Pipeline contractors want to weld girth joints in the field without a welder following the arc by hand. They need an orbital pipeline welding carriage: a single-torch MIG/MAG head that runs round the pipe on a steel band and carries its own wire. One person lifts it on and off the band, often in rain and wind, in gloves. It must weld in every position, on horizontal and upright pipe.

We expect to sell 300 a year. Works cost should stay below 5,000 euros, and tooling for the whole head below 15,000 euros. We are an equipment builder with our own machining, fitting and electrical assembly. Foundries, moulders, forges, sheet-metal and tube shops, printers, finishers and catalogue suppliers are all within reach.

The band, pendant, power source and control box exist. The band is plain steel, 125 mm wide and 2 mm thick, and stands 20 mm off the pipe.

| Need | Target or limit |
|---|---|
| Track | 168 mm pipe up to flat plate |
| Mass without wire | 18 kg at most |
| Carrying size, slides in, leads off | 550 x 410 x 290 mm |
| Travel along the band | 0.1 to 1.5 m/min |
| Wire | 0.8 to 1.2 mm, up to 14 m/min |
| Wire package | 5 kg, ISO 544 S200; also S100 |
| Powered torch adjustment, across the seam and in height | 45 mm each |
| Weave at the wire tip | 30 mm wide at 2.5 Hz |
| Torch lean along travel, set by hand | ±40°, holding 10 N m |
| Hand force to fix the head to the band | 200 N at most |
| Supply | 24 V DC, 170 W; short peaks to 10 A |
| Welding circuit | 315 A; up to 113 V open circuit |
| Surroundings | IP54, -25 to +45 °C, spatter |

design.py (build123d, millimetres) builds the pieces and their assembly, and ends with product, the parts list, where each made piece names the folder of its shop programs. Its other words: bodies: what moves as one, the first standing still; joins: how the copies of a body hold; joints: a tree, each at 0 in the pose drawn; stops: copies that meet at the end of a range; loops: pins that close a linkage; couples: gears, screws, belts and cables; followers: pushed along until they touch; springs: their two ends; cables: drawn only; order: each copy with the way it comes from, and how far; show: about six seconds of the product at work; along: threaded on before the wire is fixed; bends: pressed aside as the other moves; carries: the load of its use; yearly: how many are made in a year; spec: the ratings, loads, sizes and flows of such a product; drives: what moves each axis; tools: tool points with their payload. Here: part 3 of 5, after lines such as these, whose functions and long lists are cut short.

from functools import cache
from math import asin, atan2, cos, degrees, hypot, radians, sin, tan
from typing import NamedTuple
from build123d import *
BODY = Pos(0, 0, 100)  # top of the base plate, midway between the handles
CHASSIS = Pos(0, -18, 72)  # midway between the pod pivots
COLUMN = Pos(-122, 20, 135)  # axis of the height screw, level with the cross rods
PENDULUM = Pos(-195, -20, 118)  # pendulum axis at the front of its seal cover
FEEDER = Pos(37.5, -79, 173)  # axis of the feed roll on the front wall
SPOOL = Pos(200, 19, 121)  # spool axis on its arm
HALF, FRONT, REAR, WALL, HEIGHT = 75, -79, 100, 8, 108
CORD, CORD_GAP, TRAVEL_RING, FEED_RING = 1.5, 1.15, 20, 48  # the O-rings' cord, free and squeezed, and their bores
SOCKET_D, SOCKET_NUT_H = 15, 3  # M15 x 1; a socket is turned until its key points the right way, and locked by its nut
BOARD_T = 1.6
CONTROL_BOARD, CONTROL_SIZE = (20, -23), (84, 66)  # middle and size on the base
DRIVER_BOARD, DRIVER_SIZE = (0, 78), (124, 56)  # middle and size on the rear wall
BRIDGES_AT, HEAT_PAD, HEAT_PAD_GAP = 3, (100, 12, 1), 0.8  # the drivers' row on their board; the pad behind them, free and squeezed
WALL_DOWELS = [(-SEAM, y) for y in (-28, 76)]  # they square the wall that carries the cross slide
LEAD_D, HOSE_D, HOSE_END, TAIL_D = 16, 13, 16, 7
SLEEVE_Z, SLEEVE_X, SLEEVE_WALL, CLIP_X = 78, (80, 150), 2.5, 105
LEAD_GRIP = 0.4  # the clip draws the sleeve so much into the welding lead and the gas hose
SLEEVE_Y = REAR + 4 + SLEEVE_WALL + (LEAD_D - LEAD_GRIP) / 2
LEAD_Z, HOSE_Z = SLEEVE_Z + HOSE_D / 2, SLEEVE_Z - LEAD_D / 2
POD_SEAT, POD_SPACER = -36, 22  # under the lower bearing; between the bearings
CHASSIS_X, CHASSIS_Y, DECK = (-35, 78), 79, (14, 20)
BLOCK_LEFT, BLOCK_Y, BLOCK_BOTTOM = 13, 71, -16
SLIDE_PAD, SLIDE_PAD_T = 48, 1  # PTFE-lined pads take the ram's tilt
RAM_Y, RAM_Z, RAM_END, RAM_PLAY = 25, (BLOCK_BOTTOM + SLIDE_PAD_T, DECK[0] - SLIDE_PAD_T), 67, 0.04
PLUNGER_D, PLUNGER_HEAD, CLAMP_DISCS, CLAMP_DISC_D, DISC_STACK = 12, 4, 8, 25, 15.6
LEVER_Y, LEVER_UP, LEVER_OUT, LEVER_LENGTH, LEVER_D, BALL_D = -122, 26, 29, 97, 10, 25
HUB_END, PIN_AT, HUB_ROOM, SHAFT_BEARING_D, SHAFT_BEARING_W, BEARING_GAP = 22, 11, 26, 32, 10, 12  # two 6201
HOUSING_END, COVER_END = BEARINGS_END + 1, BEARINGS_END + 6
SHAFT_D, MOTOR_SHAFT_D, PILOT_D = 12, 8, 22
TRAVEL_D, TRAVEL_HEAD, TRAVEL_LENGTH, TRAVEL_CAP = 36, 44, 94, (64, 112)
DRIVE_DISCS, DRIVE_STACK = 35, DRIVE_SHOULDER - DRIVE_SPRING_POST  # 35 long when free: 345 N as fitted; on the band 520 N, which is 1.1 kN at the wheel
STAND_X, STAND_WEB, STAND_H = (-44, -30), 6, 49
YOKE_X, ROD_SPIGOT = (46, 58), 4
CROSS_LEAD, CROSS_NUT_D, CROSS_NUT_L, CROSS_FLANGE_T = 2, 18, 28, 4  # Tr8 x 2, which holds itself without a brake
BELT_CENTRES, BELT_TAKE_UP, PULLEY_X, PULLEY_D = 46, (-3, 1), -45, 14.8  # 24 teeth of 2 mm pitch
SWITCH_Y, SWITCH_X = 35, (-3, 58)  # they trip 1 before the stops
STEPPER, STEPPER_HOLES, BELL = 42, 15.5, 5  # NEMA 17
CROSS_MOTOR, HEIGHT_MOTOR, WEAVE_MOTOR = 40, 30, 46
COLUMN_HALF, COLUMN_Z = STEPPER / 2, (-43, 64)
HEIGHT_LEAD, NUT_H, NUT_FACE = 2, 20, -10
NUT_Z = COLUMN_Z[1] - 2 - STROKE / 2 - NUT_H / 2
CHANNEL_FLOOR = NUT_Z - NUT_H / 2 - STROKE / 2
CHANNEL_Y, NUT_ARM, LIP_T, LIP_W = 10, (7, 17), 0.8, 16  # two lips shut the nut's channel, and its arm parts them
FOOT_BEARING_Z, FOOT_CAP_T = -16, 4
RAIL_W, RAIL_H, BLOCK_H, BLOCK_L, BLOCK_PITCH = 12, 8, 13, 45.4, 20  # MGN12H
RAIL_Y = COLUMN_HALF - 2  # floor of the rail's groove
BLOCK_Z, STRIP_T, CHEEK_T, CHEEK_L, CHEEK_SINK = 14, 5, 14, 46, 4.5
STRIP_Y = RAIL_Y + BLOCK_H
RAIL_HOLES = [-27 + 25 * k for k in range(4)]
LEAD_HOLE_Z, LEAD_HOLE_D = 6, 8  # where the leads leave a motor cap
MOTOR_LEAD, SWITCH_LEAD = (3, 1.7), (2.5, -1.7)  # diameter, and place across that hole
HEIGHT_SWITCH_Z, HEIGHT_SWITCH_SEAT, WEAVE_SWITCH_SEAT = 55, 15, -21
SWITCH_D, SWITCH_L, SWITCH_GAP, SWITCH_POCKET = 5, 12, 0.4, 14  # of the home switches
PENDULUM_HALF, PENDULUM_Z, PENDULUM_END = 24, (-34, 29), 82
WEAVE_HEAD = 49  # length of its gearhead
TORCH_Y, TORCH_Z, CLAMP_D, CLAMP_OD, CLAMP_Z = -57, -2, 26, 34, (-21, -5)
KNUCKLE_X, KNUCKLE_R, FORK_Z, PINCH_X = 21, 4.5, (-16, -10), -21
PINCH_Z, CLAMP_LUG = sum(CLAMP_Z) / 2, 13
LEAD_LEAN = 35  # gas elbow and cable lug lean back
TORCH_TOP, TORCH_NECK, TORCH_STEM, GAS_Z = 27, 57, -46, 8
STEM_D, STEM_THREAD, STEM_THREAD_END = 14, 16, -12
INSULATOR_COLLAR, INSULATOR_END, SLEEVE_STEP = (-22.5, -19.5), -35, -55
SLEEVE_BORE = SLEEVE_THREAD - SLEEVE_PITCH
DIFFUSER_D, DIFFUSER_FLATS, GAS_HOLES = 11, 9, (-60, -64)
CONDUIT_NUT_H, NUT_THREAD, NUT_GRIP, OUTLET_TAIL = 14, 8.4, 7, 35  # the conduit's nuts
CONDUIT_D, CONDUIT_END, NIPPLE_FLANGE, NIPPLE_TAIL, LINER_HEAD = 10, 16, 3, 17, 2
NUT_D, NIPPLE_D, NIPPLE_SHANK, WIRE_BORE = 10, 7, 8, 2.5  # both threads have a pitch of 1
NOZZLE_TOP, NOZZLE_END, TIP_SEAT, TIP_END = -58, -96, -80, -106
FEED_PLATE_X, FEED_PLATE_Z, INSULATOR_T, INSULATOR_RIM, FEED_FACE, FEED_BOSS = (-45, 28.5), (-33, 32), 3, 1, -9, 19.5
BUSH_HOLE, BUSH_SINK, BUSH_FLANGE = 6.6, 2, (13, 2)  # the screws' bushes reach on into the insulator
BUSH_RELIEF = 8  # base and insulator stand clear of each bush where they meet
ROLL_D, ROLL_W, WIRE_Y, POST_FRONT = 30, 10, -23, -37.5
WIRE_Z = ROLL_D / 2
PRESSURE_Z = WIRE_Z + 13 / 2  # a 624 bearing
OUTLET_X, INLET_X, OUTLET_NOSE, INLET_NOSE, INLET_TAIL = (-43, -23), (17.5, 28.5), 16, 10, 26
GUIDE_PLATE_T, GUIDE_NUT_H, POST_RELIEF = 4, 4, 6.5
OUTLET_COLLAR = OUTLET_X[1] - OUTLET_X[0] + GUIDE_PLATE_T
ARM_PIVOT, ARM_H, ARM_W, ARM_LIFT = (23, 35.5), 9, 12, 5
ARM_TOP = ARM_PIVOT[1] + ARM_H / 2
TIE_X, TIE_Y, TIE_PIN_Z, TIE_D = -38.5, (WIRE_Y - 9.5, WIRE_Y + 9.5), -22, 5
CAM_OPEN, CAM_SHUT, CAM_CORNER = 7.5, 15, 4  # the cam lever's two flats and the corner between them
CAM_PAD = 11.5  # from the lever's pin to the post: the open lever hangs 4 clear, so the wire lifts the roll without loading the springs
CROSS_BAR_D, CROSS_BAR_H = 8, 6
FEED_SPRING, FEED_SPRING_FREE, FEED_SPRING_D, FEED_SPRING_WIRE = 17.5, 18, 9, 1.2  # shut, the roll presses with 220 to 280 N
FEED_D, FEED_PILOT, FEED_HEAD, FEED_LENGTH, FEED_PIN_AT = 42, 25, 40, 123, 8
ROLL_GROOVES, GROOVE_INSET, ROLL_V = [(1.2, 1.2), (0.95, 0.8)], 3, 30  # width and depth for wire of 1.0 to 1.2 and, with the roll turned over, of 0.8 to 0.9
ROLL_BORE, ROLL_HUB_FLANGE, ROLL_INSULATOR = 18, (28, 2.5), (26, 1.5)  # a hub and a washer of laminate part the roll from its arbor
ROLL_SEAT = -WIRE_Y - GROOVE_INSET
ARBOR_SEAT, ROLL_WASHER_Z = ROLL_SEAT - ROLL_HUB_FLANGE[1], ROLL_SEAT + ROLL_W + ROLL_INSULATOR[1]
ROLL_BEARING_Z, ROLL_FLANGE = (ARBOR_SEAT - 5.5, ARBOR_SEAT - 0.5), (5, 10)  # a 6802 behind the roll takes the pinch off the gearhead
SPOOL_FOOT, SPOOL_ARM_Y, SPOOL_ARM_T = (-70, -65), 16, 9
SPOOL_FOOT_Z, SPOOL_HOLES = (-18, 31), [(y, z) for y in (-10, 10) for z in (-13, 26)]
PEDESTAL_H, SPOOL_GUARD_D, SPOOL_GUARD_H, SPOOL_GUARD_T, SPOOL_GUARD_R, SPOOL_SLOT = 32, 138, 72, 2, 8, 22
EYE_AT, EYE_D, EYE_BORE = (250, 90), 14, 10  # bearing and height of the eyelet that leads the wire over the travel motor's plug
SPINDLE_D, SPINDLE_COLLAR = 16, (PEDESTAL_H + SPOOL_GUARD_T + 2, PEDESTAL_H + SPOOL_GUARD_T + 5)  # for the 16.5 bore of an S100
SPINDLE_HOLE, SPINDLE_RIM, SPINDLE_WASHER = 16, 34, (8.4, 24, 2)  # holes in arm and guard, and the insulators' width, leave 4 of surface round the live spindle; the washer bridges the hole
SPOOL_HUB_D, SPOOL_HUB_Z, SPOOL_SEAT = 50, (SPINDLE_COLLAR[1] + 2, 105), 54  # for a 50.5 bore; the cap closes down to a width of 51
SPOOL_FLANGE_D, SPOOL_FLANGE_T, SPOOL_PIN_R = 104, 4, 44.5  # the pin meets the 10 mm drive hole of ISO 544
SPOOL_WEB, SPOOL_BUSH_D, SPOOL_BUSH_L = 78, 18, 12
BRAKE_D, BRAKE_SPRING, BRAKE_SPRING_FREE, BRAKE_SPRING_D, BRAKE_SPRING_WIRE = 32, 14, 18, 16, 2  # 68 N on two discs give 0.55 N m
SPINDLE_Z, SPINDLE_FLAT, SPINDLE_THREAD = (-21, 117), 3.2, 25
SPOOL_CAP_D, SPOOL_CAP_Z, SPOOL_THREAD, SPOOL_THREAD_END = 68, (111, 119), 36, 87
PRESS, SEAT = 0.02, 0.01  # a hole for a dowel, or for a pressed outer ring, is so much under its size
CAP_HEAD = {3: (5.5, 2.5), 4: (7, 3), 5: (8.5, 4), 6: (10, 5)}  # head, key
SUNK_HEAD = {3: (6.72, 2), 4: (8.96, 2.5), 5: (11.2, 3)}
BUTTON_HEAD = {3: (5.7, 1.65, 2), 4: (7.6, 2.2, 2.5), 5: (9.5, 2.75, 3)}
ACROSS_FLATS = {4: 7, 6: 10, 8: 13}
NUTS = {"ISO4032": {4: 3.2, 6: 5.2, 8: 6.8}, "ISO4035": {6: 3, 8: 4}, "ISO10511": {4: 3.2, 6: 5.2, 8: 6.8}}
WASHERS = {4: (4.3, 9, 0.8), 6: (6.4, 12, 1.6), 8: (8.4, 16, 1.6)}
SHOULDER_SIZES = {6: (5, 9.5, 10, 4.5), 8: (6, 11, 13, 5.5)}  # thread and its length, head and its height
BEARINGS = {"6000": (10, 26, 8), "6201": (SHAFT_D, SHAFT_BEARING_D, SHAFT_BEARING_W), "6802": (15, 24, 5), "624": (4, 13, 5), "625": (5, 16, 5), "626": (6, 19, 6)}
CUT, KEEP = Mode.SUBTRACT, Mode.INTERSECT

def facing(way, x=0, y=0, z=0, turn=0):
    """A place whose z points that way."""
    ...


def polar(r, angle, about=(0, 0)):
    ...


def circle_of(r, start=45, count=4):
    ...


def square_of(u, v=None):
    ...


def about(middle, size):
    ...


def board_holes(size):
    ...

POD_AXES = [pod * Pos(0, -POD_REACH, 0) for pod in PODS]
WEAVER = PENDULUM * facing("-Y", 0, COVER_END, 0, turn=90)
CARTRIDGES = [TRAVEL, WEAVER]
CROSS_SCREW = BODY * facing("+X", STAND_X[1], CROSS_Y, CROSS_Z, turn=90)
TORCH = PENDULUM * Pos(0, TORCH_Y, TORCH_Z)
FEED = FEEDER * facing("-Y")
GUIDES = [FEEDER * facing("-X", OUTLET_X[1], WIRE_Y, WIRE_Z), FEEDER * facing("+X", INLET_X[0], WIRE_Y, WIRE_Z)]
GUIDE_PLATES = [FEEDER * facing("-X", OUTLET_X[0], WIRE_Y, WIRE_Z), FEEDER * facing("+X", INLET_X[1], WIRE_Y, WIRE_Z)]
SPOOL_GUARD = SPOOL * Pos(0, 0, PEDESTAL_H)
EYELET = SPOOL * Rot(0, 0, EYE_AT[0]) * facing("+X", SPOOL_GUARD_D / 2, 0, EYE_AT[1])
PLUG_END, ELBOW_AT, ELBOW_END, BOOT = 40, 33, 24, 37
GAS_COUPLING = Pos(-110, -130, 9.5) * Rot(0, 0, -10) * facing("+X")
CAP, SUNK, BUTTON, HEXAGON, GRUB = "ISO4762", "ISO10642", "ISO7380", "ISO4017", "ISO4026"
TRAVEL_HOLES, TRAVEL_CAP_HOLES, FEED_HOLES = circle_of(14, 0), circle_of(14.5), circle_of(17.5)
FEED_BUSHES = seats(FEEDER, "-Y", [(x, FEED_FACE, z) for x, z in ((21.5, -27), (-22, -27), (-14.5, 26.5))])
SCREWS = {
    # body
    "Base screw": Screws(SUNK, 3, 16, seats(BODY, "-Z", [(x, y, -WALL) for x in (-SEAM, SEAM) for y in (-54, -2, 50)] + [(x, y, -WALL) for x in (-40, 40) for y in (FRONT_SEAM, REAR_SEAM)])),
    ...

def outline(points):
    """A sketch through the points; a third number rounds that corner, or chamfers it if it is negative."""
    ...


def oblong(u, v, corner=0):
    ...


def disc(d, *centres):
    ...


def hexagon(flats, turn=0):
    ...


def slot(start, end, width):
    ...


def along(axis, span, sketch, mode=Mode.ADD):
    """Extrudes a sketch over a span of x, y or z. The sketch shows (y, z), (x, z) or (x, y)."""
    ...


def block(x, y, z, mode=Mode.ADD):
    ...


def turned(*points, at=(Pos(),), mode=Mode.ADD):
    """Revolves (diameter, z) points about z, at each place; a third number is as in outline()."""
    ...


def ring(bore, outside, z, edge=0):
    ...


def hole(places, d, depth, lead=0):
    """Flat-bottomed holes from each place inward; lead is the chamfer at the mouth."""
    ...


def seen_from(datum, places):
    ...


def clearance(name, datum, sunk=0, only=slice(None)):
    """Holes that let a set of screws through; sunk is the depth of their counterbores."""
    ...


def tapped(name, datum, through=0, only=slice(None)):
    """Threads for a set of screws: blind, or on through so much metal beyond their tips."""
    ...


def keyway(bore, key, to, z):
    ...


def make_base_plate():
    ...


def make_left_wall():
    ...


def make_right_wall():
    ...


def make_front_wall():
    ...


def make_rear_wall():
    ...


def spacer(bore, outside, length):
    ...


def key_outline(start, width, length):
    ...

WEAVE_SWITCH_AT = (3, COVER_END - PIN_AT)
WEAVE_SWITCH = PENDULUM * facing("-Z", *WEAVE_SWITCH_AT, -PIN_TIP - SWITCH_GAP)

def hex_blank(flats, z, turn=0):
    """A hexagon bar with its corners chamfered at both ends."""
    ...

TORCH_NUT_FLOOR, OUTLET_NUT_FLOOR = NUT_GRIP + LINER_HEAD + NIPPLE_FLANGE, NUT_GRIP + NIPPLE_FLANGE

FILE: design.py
def make_feeder_base():
    window, y = (-FEED_BOSS - 0.15, FEED_BOSS + 0.15), (FEED_FACE, -INSULATOR_T)
    with BuildPart() as part:
        along("Y", y, oblong(FEED_PLATE_X, FEED_PLATE_Z, 3))
        along("Y", y, oblong(window, window, 3.5), CUT)
        hole(seen_from(FEEDER, FEED_BUSHES), BUSH_HOLE, y[1] - y[0])
        hole([at * facing("-Z", z=y[0] - y[1]) for at in seen_from(FEEDER, FEED_BUSHES)], BUSH_RELIEF, BUSH_SINK)
        tapped("Outlet post screw", FEEDER, through=2)
        tapped("Inlet post screw", FEEDER, through=2)
    return part.part


@cache
def make_feeder_bush():
    (flange, high), shank, end = BUSH_FLANGE, BUSH_HOLE - 0.2, FEED_FACE + INSULATOR_T - BUSH_SINK + 0.1
    with BuildPart() as part:
        turned((4.2, end), (shank, end), (shank, 0), (flange, 0), (flange, high), (4.2, high))
    return part.part


def make_outlet_post():
    cam, step = TIE_PIN_Z + CAM_PAD, WIRE_Y - ARM_W / 2 - 0.4
    with BuildPart() as part:
        along("X", OUTLET_X, outline([(FEED_FACE, -1), (FEED_FACE, 30), (step, 30), (step, 34), (POST_FRONT, 34), (POST_FRONT, -1), (step, -1), (step, cam), (WIRE_Y + 6.4, cam), (WIRE_Y + 6.4, -1)]))
        hole([Pos(TIE_X, y, 34) for y in TIE_Y], TIE_D + 0.2, 35)
        hole([facing("+X", OUTLET_X[1], WIRE_Y, WIRE_Z)], 8.2, 20)
        hole([facing("-Y", sum(OUTLET_X) / 2, POST_FRONT, WIRE_Z)], 3, WIRE_Y - POST_FRONT)
        clearance("Outlet post screw", FEEDER, sunk=5)
    return part.part


def make_inlet_post():
    x, z = ARM_PIVOT
    half = (INLET_X[1] - INLET_X[0]) / 2
    heel = z - ARM_H / 2 - half * tan(radians(ARM_LIFT))
    with BuildPart() as part:
        along("Y", (POST_FRONT, FEED_FACE), oblong(INLET_X, (-14, z + 5.5), 3))
        block(INLET_X, about(WIRE_Y, ARM_W + 0.4), (heel, z + 6), CUT)
        along("Y", (FEED_FACE - POST_RELIEF, FEED_FACE), oblong((0, FEED_BOSS + 0.4), about(0, 2 * FEED_BOSS + 3), 3.2), CUT)  # air round the motor's screws
        hole([facing("-Y", x, POST_FRONT, z)], 4, FEED_FACE - POST_FRONT)
        hole([facing("+X", INLET_X[1], WIRE_Y, WIRE_Z)], 8.2, 2 * half)
        hole([facing("-Y", sum(INLET_X) / 2, POST_FRONT, WIRE_Z)], 3, WIRE_Y - POST_FRONT)
        clearance("Inlet post screw", FEEDER, sunk=5)
    return part.part


def make_pressure_arm():
    under, y, r = ARM_TOP - ARM_H, about(WIRE_Y, ARM_W), 5.5
    with BuildPart() as part:
        along("Y", y, outline([(-46, under, 1), (-7.5, under, 2.5), (-7.5, PRESSURE_Z - r, 6), (7.5, PRESSURE_Z - r, 6), (7.5, under, 2.5), (INLET_X[1], under), (INLET_X[1], ARM_TOP, 4), (-46, ARM_TOP, 1)]))
        block((-7.5, 7.5), about(WIRE_Y, 6), (0, PRESSURE_Z + 7), CUT)
        along("Z", (PRESSURE_Z, ARM_TOP), slot((-4.5, WIRE_Y), (4.5, WIRE_Y), 6), CUT)
        along("Y", y, disc(4, (0, PRESSURE_Z)), CUT)
        along("Y", y, disc(4.1, ARM_PIVOT), CUT)
        along("Y", y, disc(3.2, (11.5, ARM_PIVOT[1])), CUT)
    return part.part


def headed_pin(length, head):
    """Held by the band under its head; its shank is k5, a bearing's seat."""
    with BuildPart() as part:
        turned((0, -length), (4.006, -length, -0.4), (4.006, -3), (4.05, -2.7), (4.05, 0), (head, 0), (head, 1, -0.3), (0, 1))
    return part.part


def make_arm_pin():
    return headed_pin(27, 8)


def make_roll_pin():
    return headed_pin(ARM_W, 9)


FEED_KEY, FEED_KEY_DEPTH, FEED_KEY_PROUD, FEED_SEAT_D = 3, 1.8, 1.4, 10
ARBOR_KEY, ROLL_KEY = (ARBOR_SEAT + 1.5, 10), (ROLL_SEAT + 1, 8)  # start and length; they lie opposite each other
ARBOR_END = ROLL_WASHER_Z + 11.5


def make_feed_arbor():
    step, seat = ROLL_WASHER_Z - 0.5, BEARINGS["6802"][0] + SEAT
    with BuildPart() as part:
        turned((0, 3), (17, 3, -0.5), (17, ROLL_BEARING_Z[0]), (seat, ROLL_BEARING_Z[0]), (seat, ARBOR_SEAT, -0.3), (FEED_SEAT_D - 0.03, ARBOR_SEAT), (FEED_SEAT_D - 0.03, step, -0.4), (8, step), (8, ARBOR_END, -0.8), (0, ARBOR_END))
        hole([facing("-Z", z=3)], MOTOR_SHAFT_D, 11, lead=0.3)
        hole([facing("+X", 9, 0, FEED_PIN_AT)], 3 - PRESS, 18)
        along("X", (FEED_SEAT_D / 2 - FEED_KEY_DEPTH, FEED_SEAT_D), key_outline(ARBOR_KEY[0], FEED_KEY, ARBOR_KEY[1]), CUT)
    return part.part


def make_roll_hub():
    """Keyed to the arbor inside and to the live roll outside."""
    seat, end = ROLL_BORE - 0.04, ROLL_SEAT + ROLL_W
    with BuildPart() as part:
        turned((FEED_SEAT_D, ARBOR_SEAT, -0.3), (ROLL_HUB_FLANGE[0], ARBOR_SEAT), (ROLL_HUB_FLANGE[0], ROLL_SEAT), (seat, ROLL_SEAT), (seat, end, -0.3), (FEED_SEAT_D, end))
        along("Z", (ARBOR_SEAT, end), oblong((0, FEED_SEAT_D / 2 + FEED_KEY_PROUD + 1.1), about(0, FEED_KEY), 1.3), CUT)  # milled, so its floor is round
        along("X", (-ROLL_BORE, FEED_KEY_DEPTH - ROLL_BORE / 2), key_outline(ROLL_KEY[0], FEED_KEY, ROLL_KEY[1]), CUT)
    return part.part


def make_roll_insulator():
    return spacer(FEED_SEAT_D + 0.1, *ROLL_INSULATOR)


def make_feed_roll():
    z0, z1 = ROLL_SEAT, ROLL_SEAT + ROLL_W
    grooves = []
    for middle, (width, depth) in zip((z0 + GROOVE_INSET, z1 - GROOVE_INSET), ROLL_GROOVES):
        rim, floor = about(middle, width), about(middle, width - 2 * depth * tan(radians(ROLL_V / 2)))
        grooves += [(ROLL_D, rim[0]), (ROLL_D - 2 * depth, floor[0]), (ROLL_D - 2 * depth, floor[1]), (ROLL_D, rim[1])]
    with BuildPart() as part:
        turned((ROLL_BORE, z0, -0.4), (ROLL_D, z0, -0.5), *grooves, (ROLL_D, z1, -0.5), (ROLL_BORE, z1, -0.4))
        keyway(ROLL_BORE, FEED_KEY, ROLL_BORE / 2 + FEED_KEY_PROUD, (z0, z1))
    return part.part


def make_roll_washer():
    return spacer(8.2, 21, 2)


def guide_nose(nose):
    return (WIRE_BORE, -nose), (3.5, -nose), (6, 4 - nose), (6, -GUIDE_NUT_H)


def make_outlet_guide():
    """Goes in from outside, where its collar and stub carry the conduit's nut."""
    collar, relief = OUTLET_COLLAR + 3.5, NUT_D - 1.4
    with BuildPart() as part:
        turned(*guide_nose(OUTLET_NOSE), (8, -GUIDE_NUT_H, -0.6), (8, OUTLET_COLLAR), (15, OUTLET_COLLAR), (15, collar), (relief, collar), (relief, collar + 1.5), (NUT_D, collar + 1.5),
               (NUT_D, OUTLET_TAIL, -0.6), (3, OUTLET_TAIL), (3, 8), (WIRE_BORE, 7.9))
        along("Z", (-OUTLET_NOSE, OUTLET_TAIL), hexagon(13, 30), KEEP)
    return part.part


def make_inlet_guide():
    with BuildPart() as part:
        turned(*guide_nose(INLET_NOSE), (13, -GUIDE_NUT_H), (13, 0), (8, 0), (8, INLET_TAIL, -0.6), (4.2, INLET_TAIL, -0.8), (4.2, INLET_TAIL - 8), (WIRE_BORE, INLET_TAIL - 8.3))
        along("Z", (-INLET_NOSE, INLET_TAIL), hexagon(11, 30), KEEP)
    return part.part


@cache
def make_guide_plate():
    with BuildPart() as part:
        along("Z", (0, GUIDE_PLATE_T), oblong((-7, 7), (-11.5, 11.5), 1))
        hole([Pos(0, 0, GUIDE_PLATE_T)], 8.2, GUIDE_PLATE_T)
    return part.part


TIE_TOP = ARM_TOP + CROSS_BAR_H + FEED_SPRING + 7


@cache
def make_tie_rod():
    """The spring presses the cross bar onto its shoulder, so rods, springs and bar rise as one when the lever is open."""
    with BuildPart() as part:
        turned((0, TIE_PIN_Z - 3), (4, TIE_PIN_Z - 3, -0.4), (4, TIE_PIN_Z + 7), (TIE_D, TIE_PIN_Z + 7), (TIE_D, ARM_TOP), (4, ARM_TOP), (4, TIE_TOP, -0.4), (0, TIE_TOP))
    return part.part


def make_cross_bar():
    """Round, so that it rocks on the arm, with a flat for the springs."""
    flat = CROSS_BAR_H - CROSS_BAR_D / 2
    with BuildPart() as part:
        turned((0, -14), (CROSS_BAR_D, -14, -0.5), (CROSS_BAR_D, 14, -0.5), (0, 14))
        block(about(0, CROSS_BAR_D), (flat, CROSS_BAR_D), (-15, 15), CUT)
        hole([facing("+Y", 0, flat, y - WIRE_Y) for y in TIE_Y], 4.2, CROSS_BAR_D)
    return part.part


def make_lever_pin():
    with BuildPart() as part:
        turned((0, -13.5), (7.94, -13.5, -0.5), (7.94, 13.5, -0.5), (0, 13.5))
        hole([facing("+Y", 0, 4, y - WIRE_Y) for y in TIE_Y], 4, 8)
    return part.part


def make_cam_lever():
    """A quarter turn over its corner draws the tie rods down and loads the springs."""
    with BuildPart() as part:
        along("Z", about(0, ARM_W), outline([(-6, CAM_OPEN, 1), (CAM_SHUT, CAM_OPEN, CAM_CORNER), (CAM_SHUT, -5, 10), (9.5, -24.5, 6), (-16, -46, 2.4), (-20, -41.5, 2.4), (1.5, -20, 4.5), (4.5, -7, 3.5), (-6, -6, 3)]))
        hole([Pos(0, 0, ARM_W / 2)], 8, ARM_W)
    return part.part


@cache
def make_feed_spring():
    return spacer(FEED_SPRING_D - 2 * FEED_SPRING_WIRE, FEED_SPRING_D, FEED_SPRING)


# ================================================================ spool holder
def make_spool_post():
    x, y = (HALF - SPOOL.position.X, SPOOL_FOOT[0]), (-SPOOL_ARM_Y, SPOOL_ARM_Y)
    with BuildPart() as part:
        along("Y", y, oblong(x, SPOOL_FOOT_Z))
        along("Y", y, oblong((x[0] + 8, x[1] - 8), (-6, 19), 7), CUT)
        tapped("Spool post screw", SPOOL)
        tapped("Spool arm screw", SPOOL)
    return part.part


def make_spool_arm():
    (back, face), (low, high) = SPOOL_FOOT, SPOOL_FOOT_Z
    with BuildPart() as part:
        along("Y", (-SPOOL_ARM_Y, SPOOL_ARM_Y), outline([(back, low), (face, low), (face, 7, 5.5), (-33, -SPOOL_ARM_T), (19, -SPOOL_ARM_T), (19, 0), (-34, 0, 8), (face, 17, 5.5), (face, high), (back, high)]))
        hole([Pos()], SPINDLE_HOLE, SPOOL_ARM_T)
        clearance("Spool arm screw", SPOOL)
    return part.part


def make_spool_pedestal():
    """Keeps the spool, whose wire is live, off the arm and the guard."""
    foot, top, sleeve = 0.3 - SPOOL_ARM_T, PEDESTAL_H + SPOOL_GUARD_T - 0.2, SPINDLE_HOLE - 0.1
    with BuildPart() as part:
        turned((8.2, foot), (sleeve, foot, -0.3), (sleeve, 0), (38, 0), (38, 3, -0.5), (32, 3, 1), (32, PEDESTAL_H, -0.5), (sleeve, PEDESTAL_H), (sleeve, top, -0.3), (8.2, top))
    return part.part


@cache
def make_spindle_insulator():
    return spacer(8.2, SPINDLE_RIM, 2)


def make_spool_spindle():
    (under, seat), (foot, top), journal = SPINDLE_COLLAR, SPINDLE_Z, SPINDLE_D - 0.06
    with BuildPart() as part:
        turned((0, foot), (8, foot, -0.8), (8, under), (30, under), (30, seat), (journal, seat), (journal, SPOOL_WEB + 1.5, -0.5), (8, SPOOL_WEB + 1.5), (8, top, -0.8), (0, top))
        block((SPINDLE_FLAT, 5), (-5, 5), (SPOOL_WEB + 1.5, top), CUT)  # keeps the brake washer from turning
    return part.part


def make_spool_guard():
    d, t, r, h = SPOOL_GUARD_D, SPOOL_GUARD_T, SPOOL_GUARD_R, SPOOL_GUARD_H
    with BuildPart() as part:
        turned((SPINDLE_HOLE, 0), (d, 0, r), (d, h), (d - 2 * t, h), (d - 2 * t, t, r - t), (SPINDLE_HOLE, t))
        along("Y", (-d / 2, -d / 4), oblong(about(0, SPOOL_SLOT), (r + 2, h + 10), 4.5), CUT)
        hole(seen_from(SPOOL_GUARD, [EYELET]), EYE_D, 2 * t)
    return part.part

def make_spool_hub():
    """Runs on two bushes between the brake discs, and lifts off for an S100 spool."""
    (bottom, top), under, seat = SPOOL_HUB_Z, SPOOL_SEAT - SPOOL_FLANGE_T, SPOOL_BUSH_D - PRESS
    low, high = bottom + SPOOL_BUSH_L + 0.5, SPOOL_WEB - SPOOL_BUSH_L - 1
    with BuildPart() as part:
        turned((seat, bottom, -0.5), (BRAKE_D + 2, bottom, -0.5), (BRAKE_D + 2, under, 2), (SPOOL_FLANGE_D, under, -0.5), (SPOOL_FLANGE_D, SPOOL_SEAT, -0.5), (SPOOL_HUB_D, SPOOL_SEAT), (SPOOL_HUB_D, top - 3), (48, top - 3), (48, top, -0.5),
               (SPOOL_THREAD, top), (SPOOL_THREAD, SPOOL_THREAD_END), (SPOOL_THREAD - 1.5, SPOOL_THREAD_END), (SPOOL_THREAD - 1.5, SPOOL_WEB), (seat, SPOOL_WEB, -0.5), (seat, high), (17, high), (17, low), (seat, low))
        hole([Pos(SPOOL_PIN_R, 0, SPOOL_SEAT)], 8 - PRESS, SPOOL_FLANGE_T)
    return part.part


@cache
def make_brake_disc():
    return spacer(SPINDLE_D + 0.3, BRAKE_D, 2)


def make_brake_washer():
    with BuildSketch() as keyed_hole:
        Circle(4.15)
        add(oblong((SPINDLE_FLAT + 0.15, 5), (-5, 5)), mode=CUT)
    with BuildPart() as part:
        along("Z", (0, 2), disc(30))
        along("Z", (0, 2), keyed_hole.sketch, CUT)
    return part.part


def make_brake_spring():
    return spacer(BRAKE_SPRING_D - 2 * BRAKE_SPRING_WIRE, BRAKE_SPRING_D, BRAKE_SPRING)


def make_spool_cap():
    (under, top), end = SPOOL_CAP_Z, SPOOL_HUB_Z[1] - 11
    with BuildPart() as part:
        turned((24, end), (SPOOL_THREAD, end, -1), (SPOOL_THREAD, under - 4), (33.6, under - 4), (33.6, under), (SPOOL_CAP_D, under, -0.5), (SPOOL_CAP_D, top, -0.5), (13, top), (13, under + 2), (24, under + 2))
    return part.part


# ================================================================ circuit boards
def board(size):
    with BuildPart() as part:
        along("Z", (0, BOARD_T), oblong(about(0, size[0]), about(0, size[1])))
        along("Z", (0, BOARD_T), disc(3.2, *board_holes(size)), CUT)
    return part.part


def make_control_board():
    return board(CONTROL_SIZE)


def make_driver_board():
    return board(DRIVER_SIZE)


# ================================================================ standard parts
@cache
def make_screw(standard, size, length):
    tip = [(0, -length), (size, -length, -0.1 * size)]
    with BuildPart() as part:
        if standard == CAP:
            (head, key), top = CAP_HEAD[size], size
            turned(*tip, (size, 0), (head, 0), (head, top, -0.09 * size), (0, top))
        elif standard == SUNK:
            (head, key), top = SUNK_HEAD[size], 0
            turned(*tip, (size, (size - head) / 2), (head, 0), (0, 0))
        elif standard == BUTTON:
            head, top, key = BUTTON_HEAD[size]
            turned(*tip, (size, 0), (head, 0), (head, 0.15 * top), (0.85 * head, 0.55 * top), (0.52 * head, top), (0, top))
        elif standard == GRUB:
            key, top = size / 2, 0
            turned(*tip, (size, 0), (0, 0))
        else:
            hex_blank(ACROSS_FLATS[size], (0, 5.3))
            turned(*tip, (size, 0), (0, 0))
        if standard != HEXAGON:
            along("Z", (top - (0.55 if standard == CAP else 0.35) * size, top), hexagon(key), CUT)
    return part.part


@cache
def make_nut(standard, size):
    flats, high = ACROSS_FLATS[size], NUTS[standard][size]
    with BuildPart() as part:
        hex_blank(flats, (0, high))
        if standard == "ISO10511":
            turned((0, high), (0.94 * flats, high), (0.8 * flats, high + 0.3 * max(size, 6)), (0, high + 0.3 * max(size, 6)))
        hole([facing("-Z")], size, 2 * size)
    return part.part


@cache
def make_washer(size):
    return spacer(*WASHERS[size])


def make_spindle_washer():
    return spacer(*SPINDLE_WASHER)


@cache
def make_dowel(d, length):
    with BuildPart() as part:
        turned((0, 0), (d, 0, -0.1 * d), (d, length, -0.1 * d), (0, length))
    return part.part


@cache
def make_inner_ring(number):
    bore, outside, width = BEARINGS[number]
    return spacer(bore, bore + 0.32 * (outside - bore), width)


@cache
def make_outer_ring(number):
    bore, outside, width = BEARINGS[number]
    return spacer(bore + 0.32 * (outside - bore) + 0.5, outside, width)


@cache
def make_key(width, length, floor, start):
    with BuildPart() as part:
        along("X", (floor, floor + width), key_outline(start, width, length))
    return part.part


@cache
def make_shoulder_screw(d, length):
    size, tail, head, high = SHOULDER_SIZES[d]
    with BuildPart() as part:
        turned((0, -length - tail), (size, -length - tail, -0.1 * size), (size, -length), (d - 0.04, -length), (d - 0.04, 0), (head, 0), (head, high, -0.5), (0, high))
        along("Z", (0.4 * high, high), hexagon(d / 2), CUT)
    return part.part


@cache
def make_lip_seal(shaft, outside, width):
    with BuildPart() as part:
        turned((shaft + 1.5, 0), (outside, 0, -0.3), (outside, width), (outside - 1.5, width), (outside - 1.5, width - 0.8), (shaft + 1.5, width - 0.8), (shaft + 1, width), (shaft, width), (shaft, width - 1))
    return part.part


def make_o_ring(bore):
    with BuildPart() as part:
        with Locations((0, 0, -CORD_GAP / 2)):
            Torus((bore + CORD) / 2, CORD / 2)
    return part.part


def make_foot_cap():
    d = BEARINGS["625"][1]
    with BuildPart() as part:
        turned((0, 0), (d, 0), (d, FOOT_CAP_T, -0.4), (d - 3, FOOT_CAP_T), (d - 3, 1.5), (0, 1.5))
    return part.part


@cache
def make_channel_lip():
    (wide, long), low, high = NUT_ARM, CHANNEL_FLOOR - 5, COLUMN_Z[1]
    (z0, z1), (z2, z3) = about(NUT_Z, long + 4), about(NUT_Z, long - 4)
    with BuildPart() as part:
        along("X", about(0, LIP_T), outline([(0, low), (LIP_W, low), (LIP_W, high), (0, high), (0, z1), (wide / 2, z3 + 1), (wide / 2, z2 - 1), (0, z0)]))
    return part.part


@cache
def make_slide_pad():
    with BuildPart() as part:
        block((0, SLIDE_PAD), about(0, SLIDE_PAD), (0, SLIDE_PAD_T))
    return part.part


def disc_stack(count, bore, outside, thick, length):
    """Discs laid back to back, as fitted; the first bears on its inner edge."""
    step = length / count
    cone = step - thick
    inner = [(bore if k % 2 == 0 else bore + 0.4, k * step) for k in range(count + 1)]
    outer = [(outside if k % 2 else outside - 8 * cone, k * step) for k in range(count + 1)]
    with BuildPart() as part:
        turned(*inner, *outer[::-1])
    return part.part


def make_disc_springs():
    return disc_stack(CLAMP_DISCS, PLUNGER_D + 0.2, CLAMP_DISC_D, 1.5, DISC_STACK)


def make_drive_springs():
    return disc_stack(DRIVE_DISCS, 6.2, 12.5, 0.7, DRIVE_STACK)


@cache
def make_spool_bush():
    return spacer(SPINDLE_D, SPOOL_BUSH_D, SPOOL_BUSH_L)


def make_eyelet():
    with BuildPart() as part:
        turned((EYE_BORE, -SPOOL_GUARD_T - 0.4, 1.2), (EYE_D - 0.1, -SPOOL_GUARD_T - 0.4), (EYE_D - 0.1, 0), (EYE_D + 3, 0), (EYE_D + 3, 1.5, 1), (EYE_BORE, 1.5, 1.5))
    return part.part


def make_heat_pad():
    long, wide, thick = HEAT_PAD
    with BuildPart() as part:
        block(about(0, long), about(BRIDGES_AT, wide), about(-HEAT_PAD_GAP / 2, thick))
    return part.part


def make_ball_knob():
    with BuildPart() as part:
        Sphere(BALL_D / 2)
        block((-20, 20), (-20, 20), (-20, -11), CUT)
        hole([facing("-Z", z=-11)], 8, 14)
    return part.part


def make_clamping_lever():
    """The handle leans 13 degrees off the hub's face."""
    with BuildPart() as part:
        turned((0, -24), (6, -24, -0.6), (6, 0), (13, 0), (13, 6), (19, 8), (20, 20), (18, 33, 2), (9, 33), (9, 35, -0.5), (0, 35))
        along("Z", (32, 35), hexagon(3), CUT)
        arm = [Pos(0, 0, 26) * Rot(0, 77, 0)]
        turned((0, 0), (13, 0), (8, 56), (0, 56), at=arm)
        with Locations(arm[0] * Pos(0, 0, 59)):
            Sphere(8)
    return part.part


# ================================================================ motors, screws and rails, to their makers' outlines
def holes_at(points, z, way, d, depth):
    hole([facing(way, x, y, z) for x, y in points], d, depth)


def round_gearhead(d, length, pilot, holes, size):
    with BuildPart() as part:
        turned((MOTOR_SHAFT_D, 2), (pilot - 0.02, 2, -0.3), (pilot - 0.02, 0), (d, 0, -0.5), (d, -length), (20, -length), (20, -8), (MOTOR_SHAFT_D, -8))
        holes_at(holes, 0, "+Z", size, 2 * size)
    return part.part


def dc_motor(d, start, end, holes=()):
    with BuildPart() as part:
        turned((5, -start), (d, -start), (d, -end, -0.5), (0, -end), (0, 3 - end), (5, 3 - end), (5, 8 - end), (21, 8 - end), (21, -start - 4), (5, -start - 4))
        if holes:
            holes_at(holes, -end, "-Z", 3, 6)
    return part.part


def rotor(start, end, tip, tail=3):
    """An armature between two shaft ends of 5 mm; its shoulders lie against the end bells."""
    with BuildPart() as part:
        turned((0, -end - tail), (4.96, -end - tail), (4.96, -end), (20, -end), (20, -start), (4.96, -start), (4.96, tip, -0.3), (0, tip))
    return part.part


@cache
def make_gearhead_output(tip, pin=PIN_AT):
    with BuildPart() as part:
        turned((0, -16), (19.5, -16), (19.5, -8.05), (MOTOR_SHAFT_D - 0.02, -8.05), (MOTOR_SHAFT_D - 0.02, tip, -0.4), (0, tip))
        hole([facing("+X", 5, 0, pin)], 3, 10)
    return part.part


BELL_HOLES = [(0, -18), (0, 18)]


def make_travel_gearhead():
    return round_gearhead(TRAVEL_D, TRAVEL_HEAD, PILOT_D, TRAVEL_HOLES, 3)


def make_travel_motor():
    return dc_motor(TRAVEL_D - 1, TRAVEL_HEAD, TRAVEL_LENGTH, TRAVEL_CAP_HOLES)


def make_travel_rotor():
    return rotor(TRAVEL_HEAD + 4.05, TRAVEL_LENGTH - 8.05, -16.05)


def make_feed_gearhead():
    return round_gearhead(FEED_D, FEED_HEAD, FEED_PILOT, FEED_HOLES, 4)


def make_feed_motor():
    return dc_motor(FEED_D - 2, FEED_HEAD, FEED_LENGTH)


def make_feed_rotor():
    return rotor(FEED_HEAD + 4.05, FEED_LENGTH - 8.05, -16.05)


def stepper_frame(z, corner):
    along("Z", z, oblong(about(0, STEPPER), about(0, STEPPER), -corner))


def stepper(length, holes=0, depth=0, pilot=True):
    with BuildPart() as part:
        stepper_frame((BELL - length, -7), 5)
        stepper_frame((-7, 0), 3)
        if pilot:
            turned((0, 0), (PILOT_D - 0.04, 0), (PILOT_D - 0.04, 2), (0, 2))
        hole([Pos(0, 0, 2)], 5, 10)
        hole([facing("-Z", z=BELL - length)], 21, length - BELL - 5)
        if holes:
            holes_at(square_of(STEPPER_HOLES), 0, "+Z", holes, depth)
    return part.part


def stepper_bell(length, bolted=False):
    with BuildPart() as part:
        stepper_frame((-length, BELL - length), 3)
        hole([Pos(0, 0, BELL - length)], 5, 4)
        holes_at(BELL_HOLES, -length, "-Z", 3, BELL)
        if bolted:
            holes_at(square_of(STEPPER_HOLES), -length, "-Z", 3.4, BELL)
            holes_at(square_of(STEPPER_HOLES), -length, "-Z", 6, 3.2)
    return part.part


def make_cross_motor():
    return stepper(CROSS_MOTOR, 3, 5)


def make_cross_bell():
    return stepper_bell(CROSS_MOTOR)


def make_cross_rotor():
    with BuildPart() as part:
        add(rotor(5.05, CROSS_MOTOR - BELL - 0.05, 24))
        block((2, 3), (-3, 3), (6, 24), CUT)
    return part.part


def make_height_motor():
    return stepper(HEIGHT_MOTOR, 3.4, HEIGHT_MOTOR)


def make_height_bell():
    return stepper_bell(HEIGHT_MOTOR, bolted=True)


def make_height_screw():
    foot = COLUMN_Z[1] - FOOT_BEARING_Z - 5
    with BuildPart() as part:
        add(rotor(5.05, HEIGHT_MOTOR - BELL - 0.05, 4))
        turned((0, 2.1), (7.95, 2.1), (7.95, foot - 0.5), (5.005, foot - 0.5), (5.005, foot + 6, -0.4), (0, foot + 6))
    return part.part


HEIGHT_NUT_HOLES = [facing("-X", NUT_FACE, 0, NUT_Z + z) for z in (-5, 5)]


def make_height_nut():
    with BuildPart() as part:
        along("X", (NUT_FACE, 6), oblong((-8, 8), about(NUT_Z, NUT_H), -2))
        hole([Pos(0, 0, NUT_Z + NUT_H / 2)], 8, NUT_H)
        hole(HEIGHT_NUT_HOLES, 3, 5.4)
    return part.part


def make_weave_gearhead():
    flange = COVER_END - PENDULUM_END
    with BuildPart() as part:
        turned((0, 0), (35.96, 0, -0.5), (35.96, flange), (0, flange))
        along("Z", (flange - 6, flange), oblong((-28, 28), (-21, 21), 2))
        stepper_frame((-WEAVE_HEAD, flange - 6), 3)
        hole([Pos()], MOTOR_SHAFT_D, 8)
        hole([facing("-Z", z=-WEAVE_HEAD)], 20, WEAVE_HEAD - 8)
        clearance("Weave gearhead screw", WEAVER)
    return part.part


def make_weave_motor():
    return stepper(WEAVE_MOTOR, pilot=False)


def make_weave_bell():
    return stepper_bell(WEAVE_MOTOR)


def make_weave_rotor():
    return rotor(5.05, WEAVE_MOTOR - BELL - 0.05, WEAVE_HEAD - 16.05)


def make_cross_screw():
    with BuildPart() as part:
        turned((0, -33), (6, -33, -0.6), (6, 0), (7.96, 0), (7.96, 95, -0.8), (0, 95))
        block((2.5, 4), (-4, 4), (-22, -15), CUT)
    return part.part


def make_cross_nut():
    seat = YOKE_X[1] - STAND_X[1]
    face = seat + CROSS_FLANGE_T
    nose = face - CROSS_NUT_L
    with BuildPart() as part:
        turned((8, nose), (CROSS_NUT_D - 0.04, nose, -0.5), (CROSS_NUT_D - 0.04, seat), (31, seat), (31, face), (8, face))
        block((-10, 10), (-20, 20), (nose, face), KEEP)
        clearance("Cross nut screw", CROSS_SCREW)
    return part.part


def make_pulley(bore):
    with BuildPart() as part:
        turned((bore, 0), (14, 0), (14, 5.5), (18, 5.5), (18, 6.2), (PULLEY_D, 6.2), (PULLEY_D, 13.3), (18, 13.3), (18, 14), (bore, 14))
        along("Z", (6.2, 13.3), disc(1.1, *circle_of(PULLEY_D / 2 - 0.2, 0, 24)), CUT)
        hole([facing("+X", 7, 0, 3)], 3, 7)
    return part.part


def make_belt():
    with BuildPart() as part:
        along("Z", (6.75, 12.75), slot((0, 0), (BELT_CENTRES, 0), PULLEY_D + 1.6))
        along("Z", (6.75, 12.75), slot((0, 0), (BELT_CENTRES, 0), PULLEY_D), CUT)
    return part.part


def rail_section(play):
    top, half, waist = RAIL_Y + RAIL_H + play, RAIL_W / 2 + play, RAIL_Y + 5.5
    side = [(half, RAIL_Y), (half, waist - 1.2), (half - 1.2, waist), (half, waist + 1.2), (half, top)]
    return outline(side + [(-x, y) for x, y in side[::-1]])


@cache
def make_rail():
    with BuildPart() as part:
        along("Z", (RAIL_HOLES[0] - 15, RAIL_HOLES[-1] + 15), rail_section(0))
        clearance("Rail screw", COLUMN, sunk=5)
    return part.part


RAIL_BLOCK_HOLES = [facing("+Y", x, STRIP_Y, BLOCK_Z + z) for x, z in square_of(BLOCK_PITCH / 2)]


@cache
def make_rail_block():
    z = about(BLOCK_Z, BLOCK_L)
    with BuildPart() as part:
        block((-13.5, 13.5), (RAIL_Y + 3, STRIP_Y), z)
        along("Z", z, rail_section(0.03), CUT)
        hole(RAIL_BLOCK_HOLES, 3, 3.5)
    return part.part


# ================================================================ switches, plugs and fittings
@cache
def make_end_switch():
    with BuildPart() as part:
        along("Z", (0, 8), oblong((-4, 4), (-21, 4), 0.8))
        hole([Pos(0, -13, 8)], 3.2, 8)
    return part.part


@cache
def make_home_switch():
    with BuildPart() as part:
        turned((0, 0), (SWITCH_D, 0, -0.4), (SWITCH_D, SWITCH_L), (0, SWITCH_L))
    return part.part


@cache
def make_switch_nut():
    with BuildPart() as part:
        hex_blank(7, (0, 2.5))
        hole([facing("-Z")], SWITCH_D, 2.5)
    return part.part


@cache
def make_lamp():
    with BuildPart() as part:
        turned((0, -9), (6, -9), (6, 0), (9, 0), (9, 1.5), (6, 5), (3.5, 5), (3.5, 7.5, 1.5), (0, 7.5))
    return part.part


@cache
def make_socket():
    with BuildPart() as part:
        turned((0, -12), (SOCKET_D, -12), (SOCKET_D, 4, -0.4), (12, 4), (12, -3), (12.9, -3), (12.9, -6), (12, -6), (12, -9), (0, -9))
    return part.part


@cache
def make_socket_nut():
    with BuildPart() as part:
        turned((SOCKET_D, 0), (19, 0), (19, 1.8), (17, SOCKET_NUT_H), (SOCKET_D, SOCKET_NUT_H))
        along("Z", (0, SOCKET_NUT_H), disc(2, *circle_of(9.7)), CUT)  # for a ring spanner
    return part.part


def plug_shell(top):
    """Latching nose and the chequered sleeve that releases it."""
    grooves = [point for z in (10, 15, 20, 25) for point in ((15, z - 0.5), (14, z), (15, z + 0.5))]
    turned((0, 3), (10.7, 3), (10.7, -8.5), (11.9, -8.5), (11.9, -5.8), (12.7, -3.1), (11.9, -3.1), (11.9, 4), (15, 4, -0.5), *grooves, (15, top, -1), (0, top))
    along("Z", (-8.5, 2), disc(2, *circle_of(5.8, 0)), CUT)
    along("Z", (7, 27), disc(1.2, *circle_of(7.6, 22.5, 8)), CUT)


@cache
def make_straight_plug():
    with BuildPart() as part:
        plug_shell(30)
        turned((0, 30), (13.5, 30), (13.5, PLUG_END), (0, PLUG_END))
    return part.part


@cache
def make_elbow_plug():
    with BuildPart() as part:
        plug_shell(ELBOW_AT + 7)
        along("Z", (ELBOW_AT + 7, ELBOW_AT + 9), hexagon(13))  # the screwed end cap
        turned((0, 0), (12, 0), (12, 11), (13.5, 11), (13.5, ELBOW_END), (0, ELBOW_END), at=[facing("+X", 0, 0, ELBOW_AT)])
    return part.part


@cache
def make_boot():
    with BuildPart() as part:
        turned((7, 0), (14, 0), (14, 9), (12.5, 12), (9.5, BOOT), (7, BOOT))
    return part.part


def make_contact_tip():
    with BuildPart() as part:
        turned((1.4, TIP_END), (2.6, TIP_END), (3.6, TIP_END + 10), (8, TIP_END + 17), (8, TIP_SEAT), (6, TIP_SEAT), (6, TIP_SEAT + 7, -0.5), (1.4, TIP_SEAT + 7))
    return part.part


def make_liner():
    top = TORCH_NECK + LINER_HEAD
    with BuildPart() as part:
        turned((1.8, TIP_SEAT + 7.2), (4, TIP_SEAT + 7.2), (4, TORCH_NECK), (8.5, TORCH_NECK), (8.5, top), (1.8, top))
    return part.part


def make_spatter_guard():
    """Covers the stem's end and the diffuser's collar, and shuts the gap between them and the nozzle sleeve."""
    top, under, end = INSULATOR_END - 0.2, TORCH_STEM - 4.3, GAS_HOLES[0] + 2.5
    with BuildPart() as part:
        turned((DIFFUSER_D + 0.3, end), (18.2, end, -0.5), (18.2, SLEEVE_STEP), (SLEEVE_BORE - 0.3, SLEEVE_STEP), (SLEEVE_BORE - 0.3, top), (STEM_D + 0.4, top), (STEM_D + 0.4, under), (DIFFUSER_D + 0.3, under))
    return part.part


@cache
def make_conduit_end():
    with BuildPart() as part:
        turned((NIPPLE_D, 0), (CONDUIT_D + 1, 0), (CONDUIT_D + 1, CONDUIT_END - 3), (CONDUIT_D, CONDUIT_END), (NIPPLE_D, CONDUIT_END))
    return part.part


ELBOW_CORNER, ELBOW_LEG = Pos(-25, 0, GAS_Z) * Rot(-LEAD_LEAN, 0, 0), 44


def make_gas_elbow():
    stem, tail = [facing("-X", -12.5, 0, GAS_Z)], ELBOW_LEG + HOSE_END - 2
    with BuildPart() as part:
        turned((0, -5), (8, -5, -0.5), (8, 0), (10, 0), (10, 12), (0, 12), at=stem)
        with Locations(*stem):
            add(Solid.extrude(hexagon(13).face(), (0, 0, 4)))
        with Locations(ELBOW_CORNER):
            Box(11, 11, 11)
            with Locations((0, 0, 14)):
                add(Solid.extrude(hexagon(12).face(), (0, 0, 8)))
            with Locations((0, 0, 27)):
                add(Solid.extrude(hexagon(15).face(), (0, 0, ELBOW_LEG - 27)))
        turned((0, 0), (10.5, 0), (10.5, 28), (TAIL_D, 28), (TAIL_D, tail), (0, tail), at=[ELBOW_CORNER])
        hole([stem[0] * Pos(0, 0, 14)], 4, 20)
        hole([ELBOW_CORNER * Pos(0, 0, tail)], 5, tail + 2)
    return part.part


LUG_BARREL, LUG_LENGTH = Pos(0, 18, 2) * Rot(-LEAD_LEAN - 8, 0, 0), 18


def make_cable_lug():
    with BuildPart() as part:
        along("Z", (0, 3), disc(23))
        block((-6, 6), (0, 20), (0, 3))
        turned((0, -2), (9, -2), (14, 5), (14, LUG_LENGTH), (0, LUG_LENGTH), at=[LUG_BARREL])
        hole([Pos(0, 0, 3)], 12.5, 3)
    return part.part


def make_welding_pin():
    with BuildPart() as part:
        turned((0, 0), (13, 0, -1), (13, 14), (10.5, 14), (10.5, 17), (13, 17), (13, 19), (0, 19))
        along("Z", (19, 25), hexagon(20))
        turned((0, 25), (16, 25), (16, 60), (0, 60))
        along("Y", (0, 8), disc(4, (0, 7)))
    return part.part


def make_welding_sleeve():
    ribs = [point for z in (88, 95, 102) for point in ((27 - (z - 88) / 4, z), (27 - (z - 88) / 4, z + 3), (23 - (z - 88) / 4, z + 5))]
    with BuildPart() as part:
        turned((16, 25), (36, 25, -2), (36, 35), (33, 37), (31, 84), (25, 86), *ribs, (21, 112), (19, 116), (16, 116))
        along("Z", (41, 82), disc(4, *circle_of(17, 0, 12)), CUT)
    return part.part


COUPLING_L = 62


def make_gas_coupling():
    tail = COUPLING_L + HOSE_END - 2
    with BuildPart() as part:
        turned((0, 0), (16, 0, -1), (16, 5), (14, 6), (14, 8), (17, 9), (17, 13), (15, 14), (17, 15), (17, 20), (13, 20), (13, COUPLING_L), (TAIL_D, COUPLING_L), (TAIL_D, tail), (0, tail))
        for flats, z in ((19, (21, 28)), (18, (29, 43)), (18, (45, COUPLING_L))):
            along("Z", z, hexagon(flats))
        hole([Pos(0, 0, tail)], 5, tail)
        hole([facing("-Z")], 10, 16)
    return part.part


@cache
def make_hose_end():
    return spacer(TAIL_D, HOSE_D, HOSE_END)


@cache
def make_ear_clamp():
    with BuildPart() as part:
        ring(HOSE_D, HOSE_D + 1.2, (0, 6))
        block((-2.5, 2.5), (HOSE_D / 2 + 0.1, HOSE_D / 2 + 3), (0, 6))
    return part.part


@cache
def make_cable_bush():
    """Its hole squeezes it shut on both leads."""
    d = LEAD_HOLE_D + 0.4
    with BuildPart() as part:
        turned((0, -5.5), (d, -5.5, -0.4), (d, -1.1), (9.6, -1.1), (9.6, -0.1), (0, -0.1))
        for lead, across in (MOTOR_LEAD, SWITCH_LEAD):
            hole([Pos(across, 0, 0)], lead, 6)
    return part.part


def bundle(wider):
    """The welding lead and the gas hose as the clip squeezes them together, and so much wider all round."""
    with BuildSketch() as sketch:
        for z, d in ((LEAD_Z, LEAD_D), (HOSE_Z, HOSE_D)):
            with Locations((SLEEVE_Y, z)):
                Circle((d - LEAD_GRIP) / 2 + wider)
        low, high = (HOSE_D - LEAD_GRIP) / 2 + wider, (LEAD_D - LEAD_GRIP) / 2 + wider
        lean = degrees(asin((high - low) / (LEAD_Z - HOSE_Z)))
        side = [polar(low, -lean, (SLEEVE_Y, HOSE_Z)), polar(high, -lean, (SLEEVE_Y, LEAD_Z))]
        Polygon(*side, *[(2 * SLEEVE_Y - y, z) for y, z in side[::-1]], align=None)
    return sketch.sketch


def make_hose_sleeve():
    with BuildPart() as part:
        along("X", SLEEVE_X, bundle(SLEEVE_WALL))
        along("X", SLEEVE_X, bundle(0), CUT)
    return part.part


def make_sleeve_clip():
    """Takes the drag of both leads off the torch."""
    x = about(CLIP_X, 12)
    with BuildPart() as part:
        along("X", x, bundle(SLEEVE_WALL + 1))
        block(x, (REAR + 3, REAR + 4), (SLEEVE_Z - 33, LEAD_Z))
        along("X", x, bundle(SLEEVE_WALL), CUT)
        clearance("Clip screw", BODY)
    return part.part


# ================================================================ assembly
def lifted(places, *heights):
    return [at * Pos(0, 0, z) for at in places for z in heights]


def screws(name):
    standard, size, length, places = SCREWS[name]
    return [at * make_screw(standard, size, length) for at in places]


POD_BEARINGS = lifted(POD_AXES, POD_SEAT, POD_SEAT + 8 + POD_SPACER)
SHAFT_BEARINGS = lifted(CARTRIDGES, HUB_END, HUB_END + SHAFT_BEARING_W + BEARING_GAP)
SHAFT_SPACERS = lifted(CARTRIDGES, HUB_END + SHAFT_BEARING_W)
ROLL_BEARING = FEED * Pos(0, 0, ROLL_BEARING_Z[0])
SCREW_BEARINGS = lifted([CROSS_SCREW], -12, -6)
FOOT_BEARING = COLUMN * Pos(0, 0, FOOT_BEARING_Z)
PRESSURE_ROLL = FEEDER * facing("-Y", 0, WIRE_Y + 2.5, PRESSURE_Z)
LEVER_PIN = FEEDER * facing("-Y", TIE_X, WIRE_Y, TIE_PIN_Z)
CROSS_BAR = FEEDER * facing("-Y", TIE_X, WIRE_Y, ARM_TOP + CROSS_BAR_D / 2)
TIE_RODS = [FEEDER * Pos(TIE_X, y, 0) for y in TIE_Y]
SPRING_SEAT = ARM_TOP + CROSS_BAR_H
BRAKE_SEAT = SPOOL_WEB + 4
SPINDLE_FOOT = SPOOL * facing("-Z", z=-SPOOL_ARM_T)
CLAMPING_LEVER = PENDULUM * facing("-Y", PINCH_X, TORCH_Y - CLAMP_LUG, PINCH_Z, turn=-47)
GUIDE_NUTS = [GUIDES[0] * Pos(0, 0, -GUIDE_NUT_H), GUIDE_PLATES[1] * Pos(0, 0, GUIDE_PLATE_T)]
SLIDE_PADS = [CHASSIS * Pos(x, 0, z) for x, z in ((CHASSIS_X[0], RAM_Z[1]), (RAM_END - SLIDE_PAD, RAM_Z[1]), (RAM_END - SLIDE_PAD, BLOCK_BOTTOM))]
OUTLET_NUT, TORCH_NUT, LUG = GUIDES[0] * Pos(0, 0, OUTLET_TAIL - NUT_GRIP), TORCH * Pos(0, 0, TORCH_NECK - NUT_GRIP), TORCH * Pos(0, 0, TORCH_TOP + 2)
NIPPLES = [OUTLET_NUT * Pos(0, 0, OUTLET_NUT_FLOOR), TORCH_NUT * Pos(0, 0, TORCH_NUT_FLOOR)]
CONDUIT_ENDS = lifted([OUTLET_NUT, TORCH_NUT], CONDUIT_NUT_H + 0.3)
END_SWITCHES = [BODY * Pos(x, SWITCH_Y, 0) for x in SWITCH_X]
HOME_SWITCHES = [COLUMN * facing("+X", 6.5, 0, HEIGHT_SWITCH_Z), WEAVE_SWITCH]
SWITCH_NUTS = [COLUMN * facing("+X", HEIGHT_SWITCH_SEAT, 0, HEIGHT_SWITCH_Z), PENDULUM * facing("-Z", *WEAVE_SWITCH_AT, WEAVE_SWITCH_SEAT)]
HOSE_ENDS = [GAS_COUPLING * Pos(0, 0, COUPLING_L), TORCH * ELBOW_CORNER * Pos(0, 0, ELBOW_LEG)]

if __name__ == "__main__":
    assembly = Compound(children=[
        BODY * make_base_plate(),  # Base plate-1
        BODY * make_left_wall(),  # Left wall-1
        *[BODY * Pos(x, y, -7) * make_dowel(4, 14) for x, y in WALL_DOWELS],  # Wall dowel
        BODY * make_right_wall(),  # Right wall-1
        BODY * make_front_wall(),  # Front wall-1
        BODY * make_rear_wall(),  # Rear wall-1
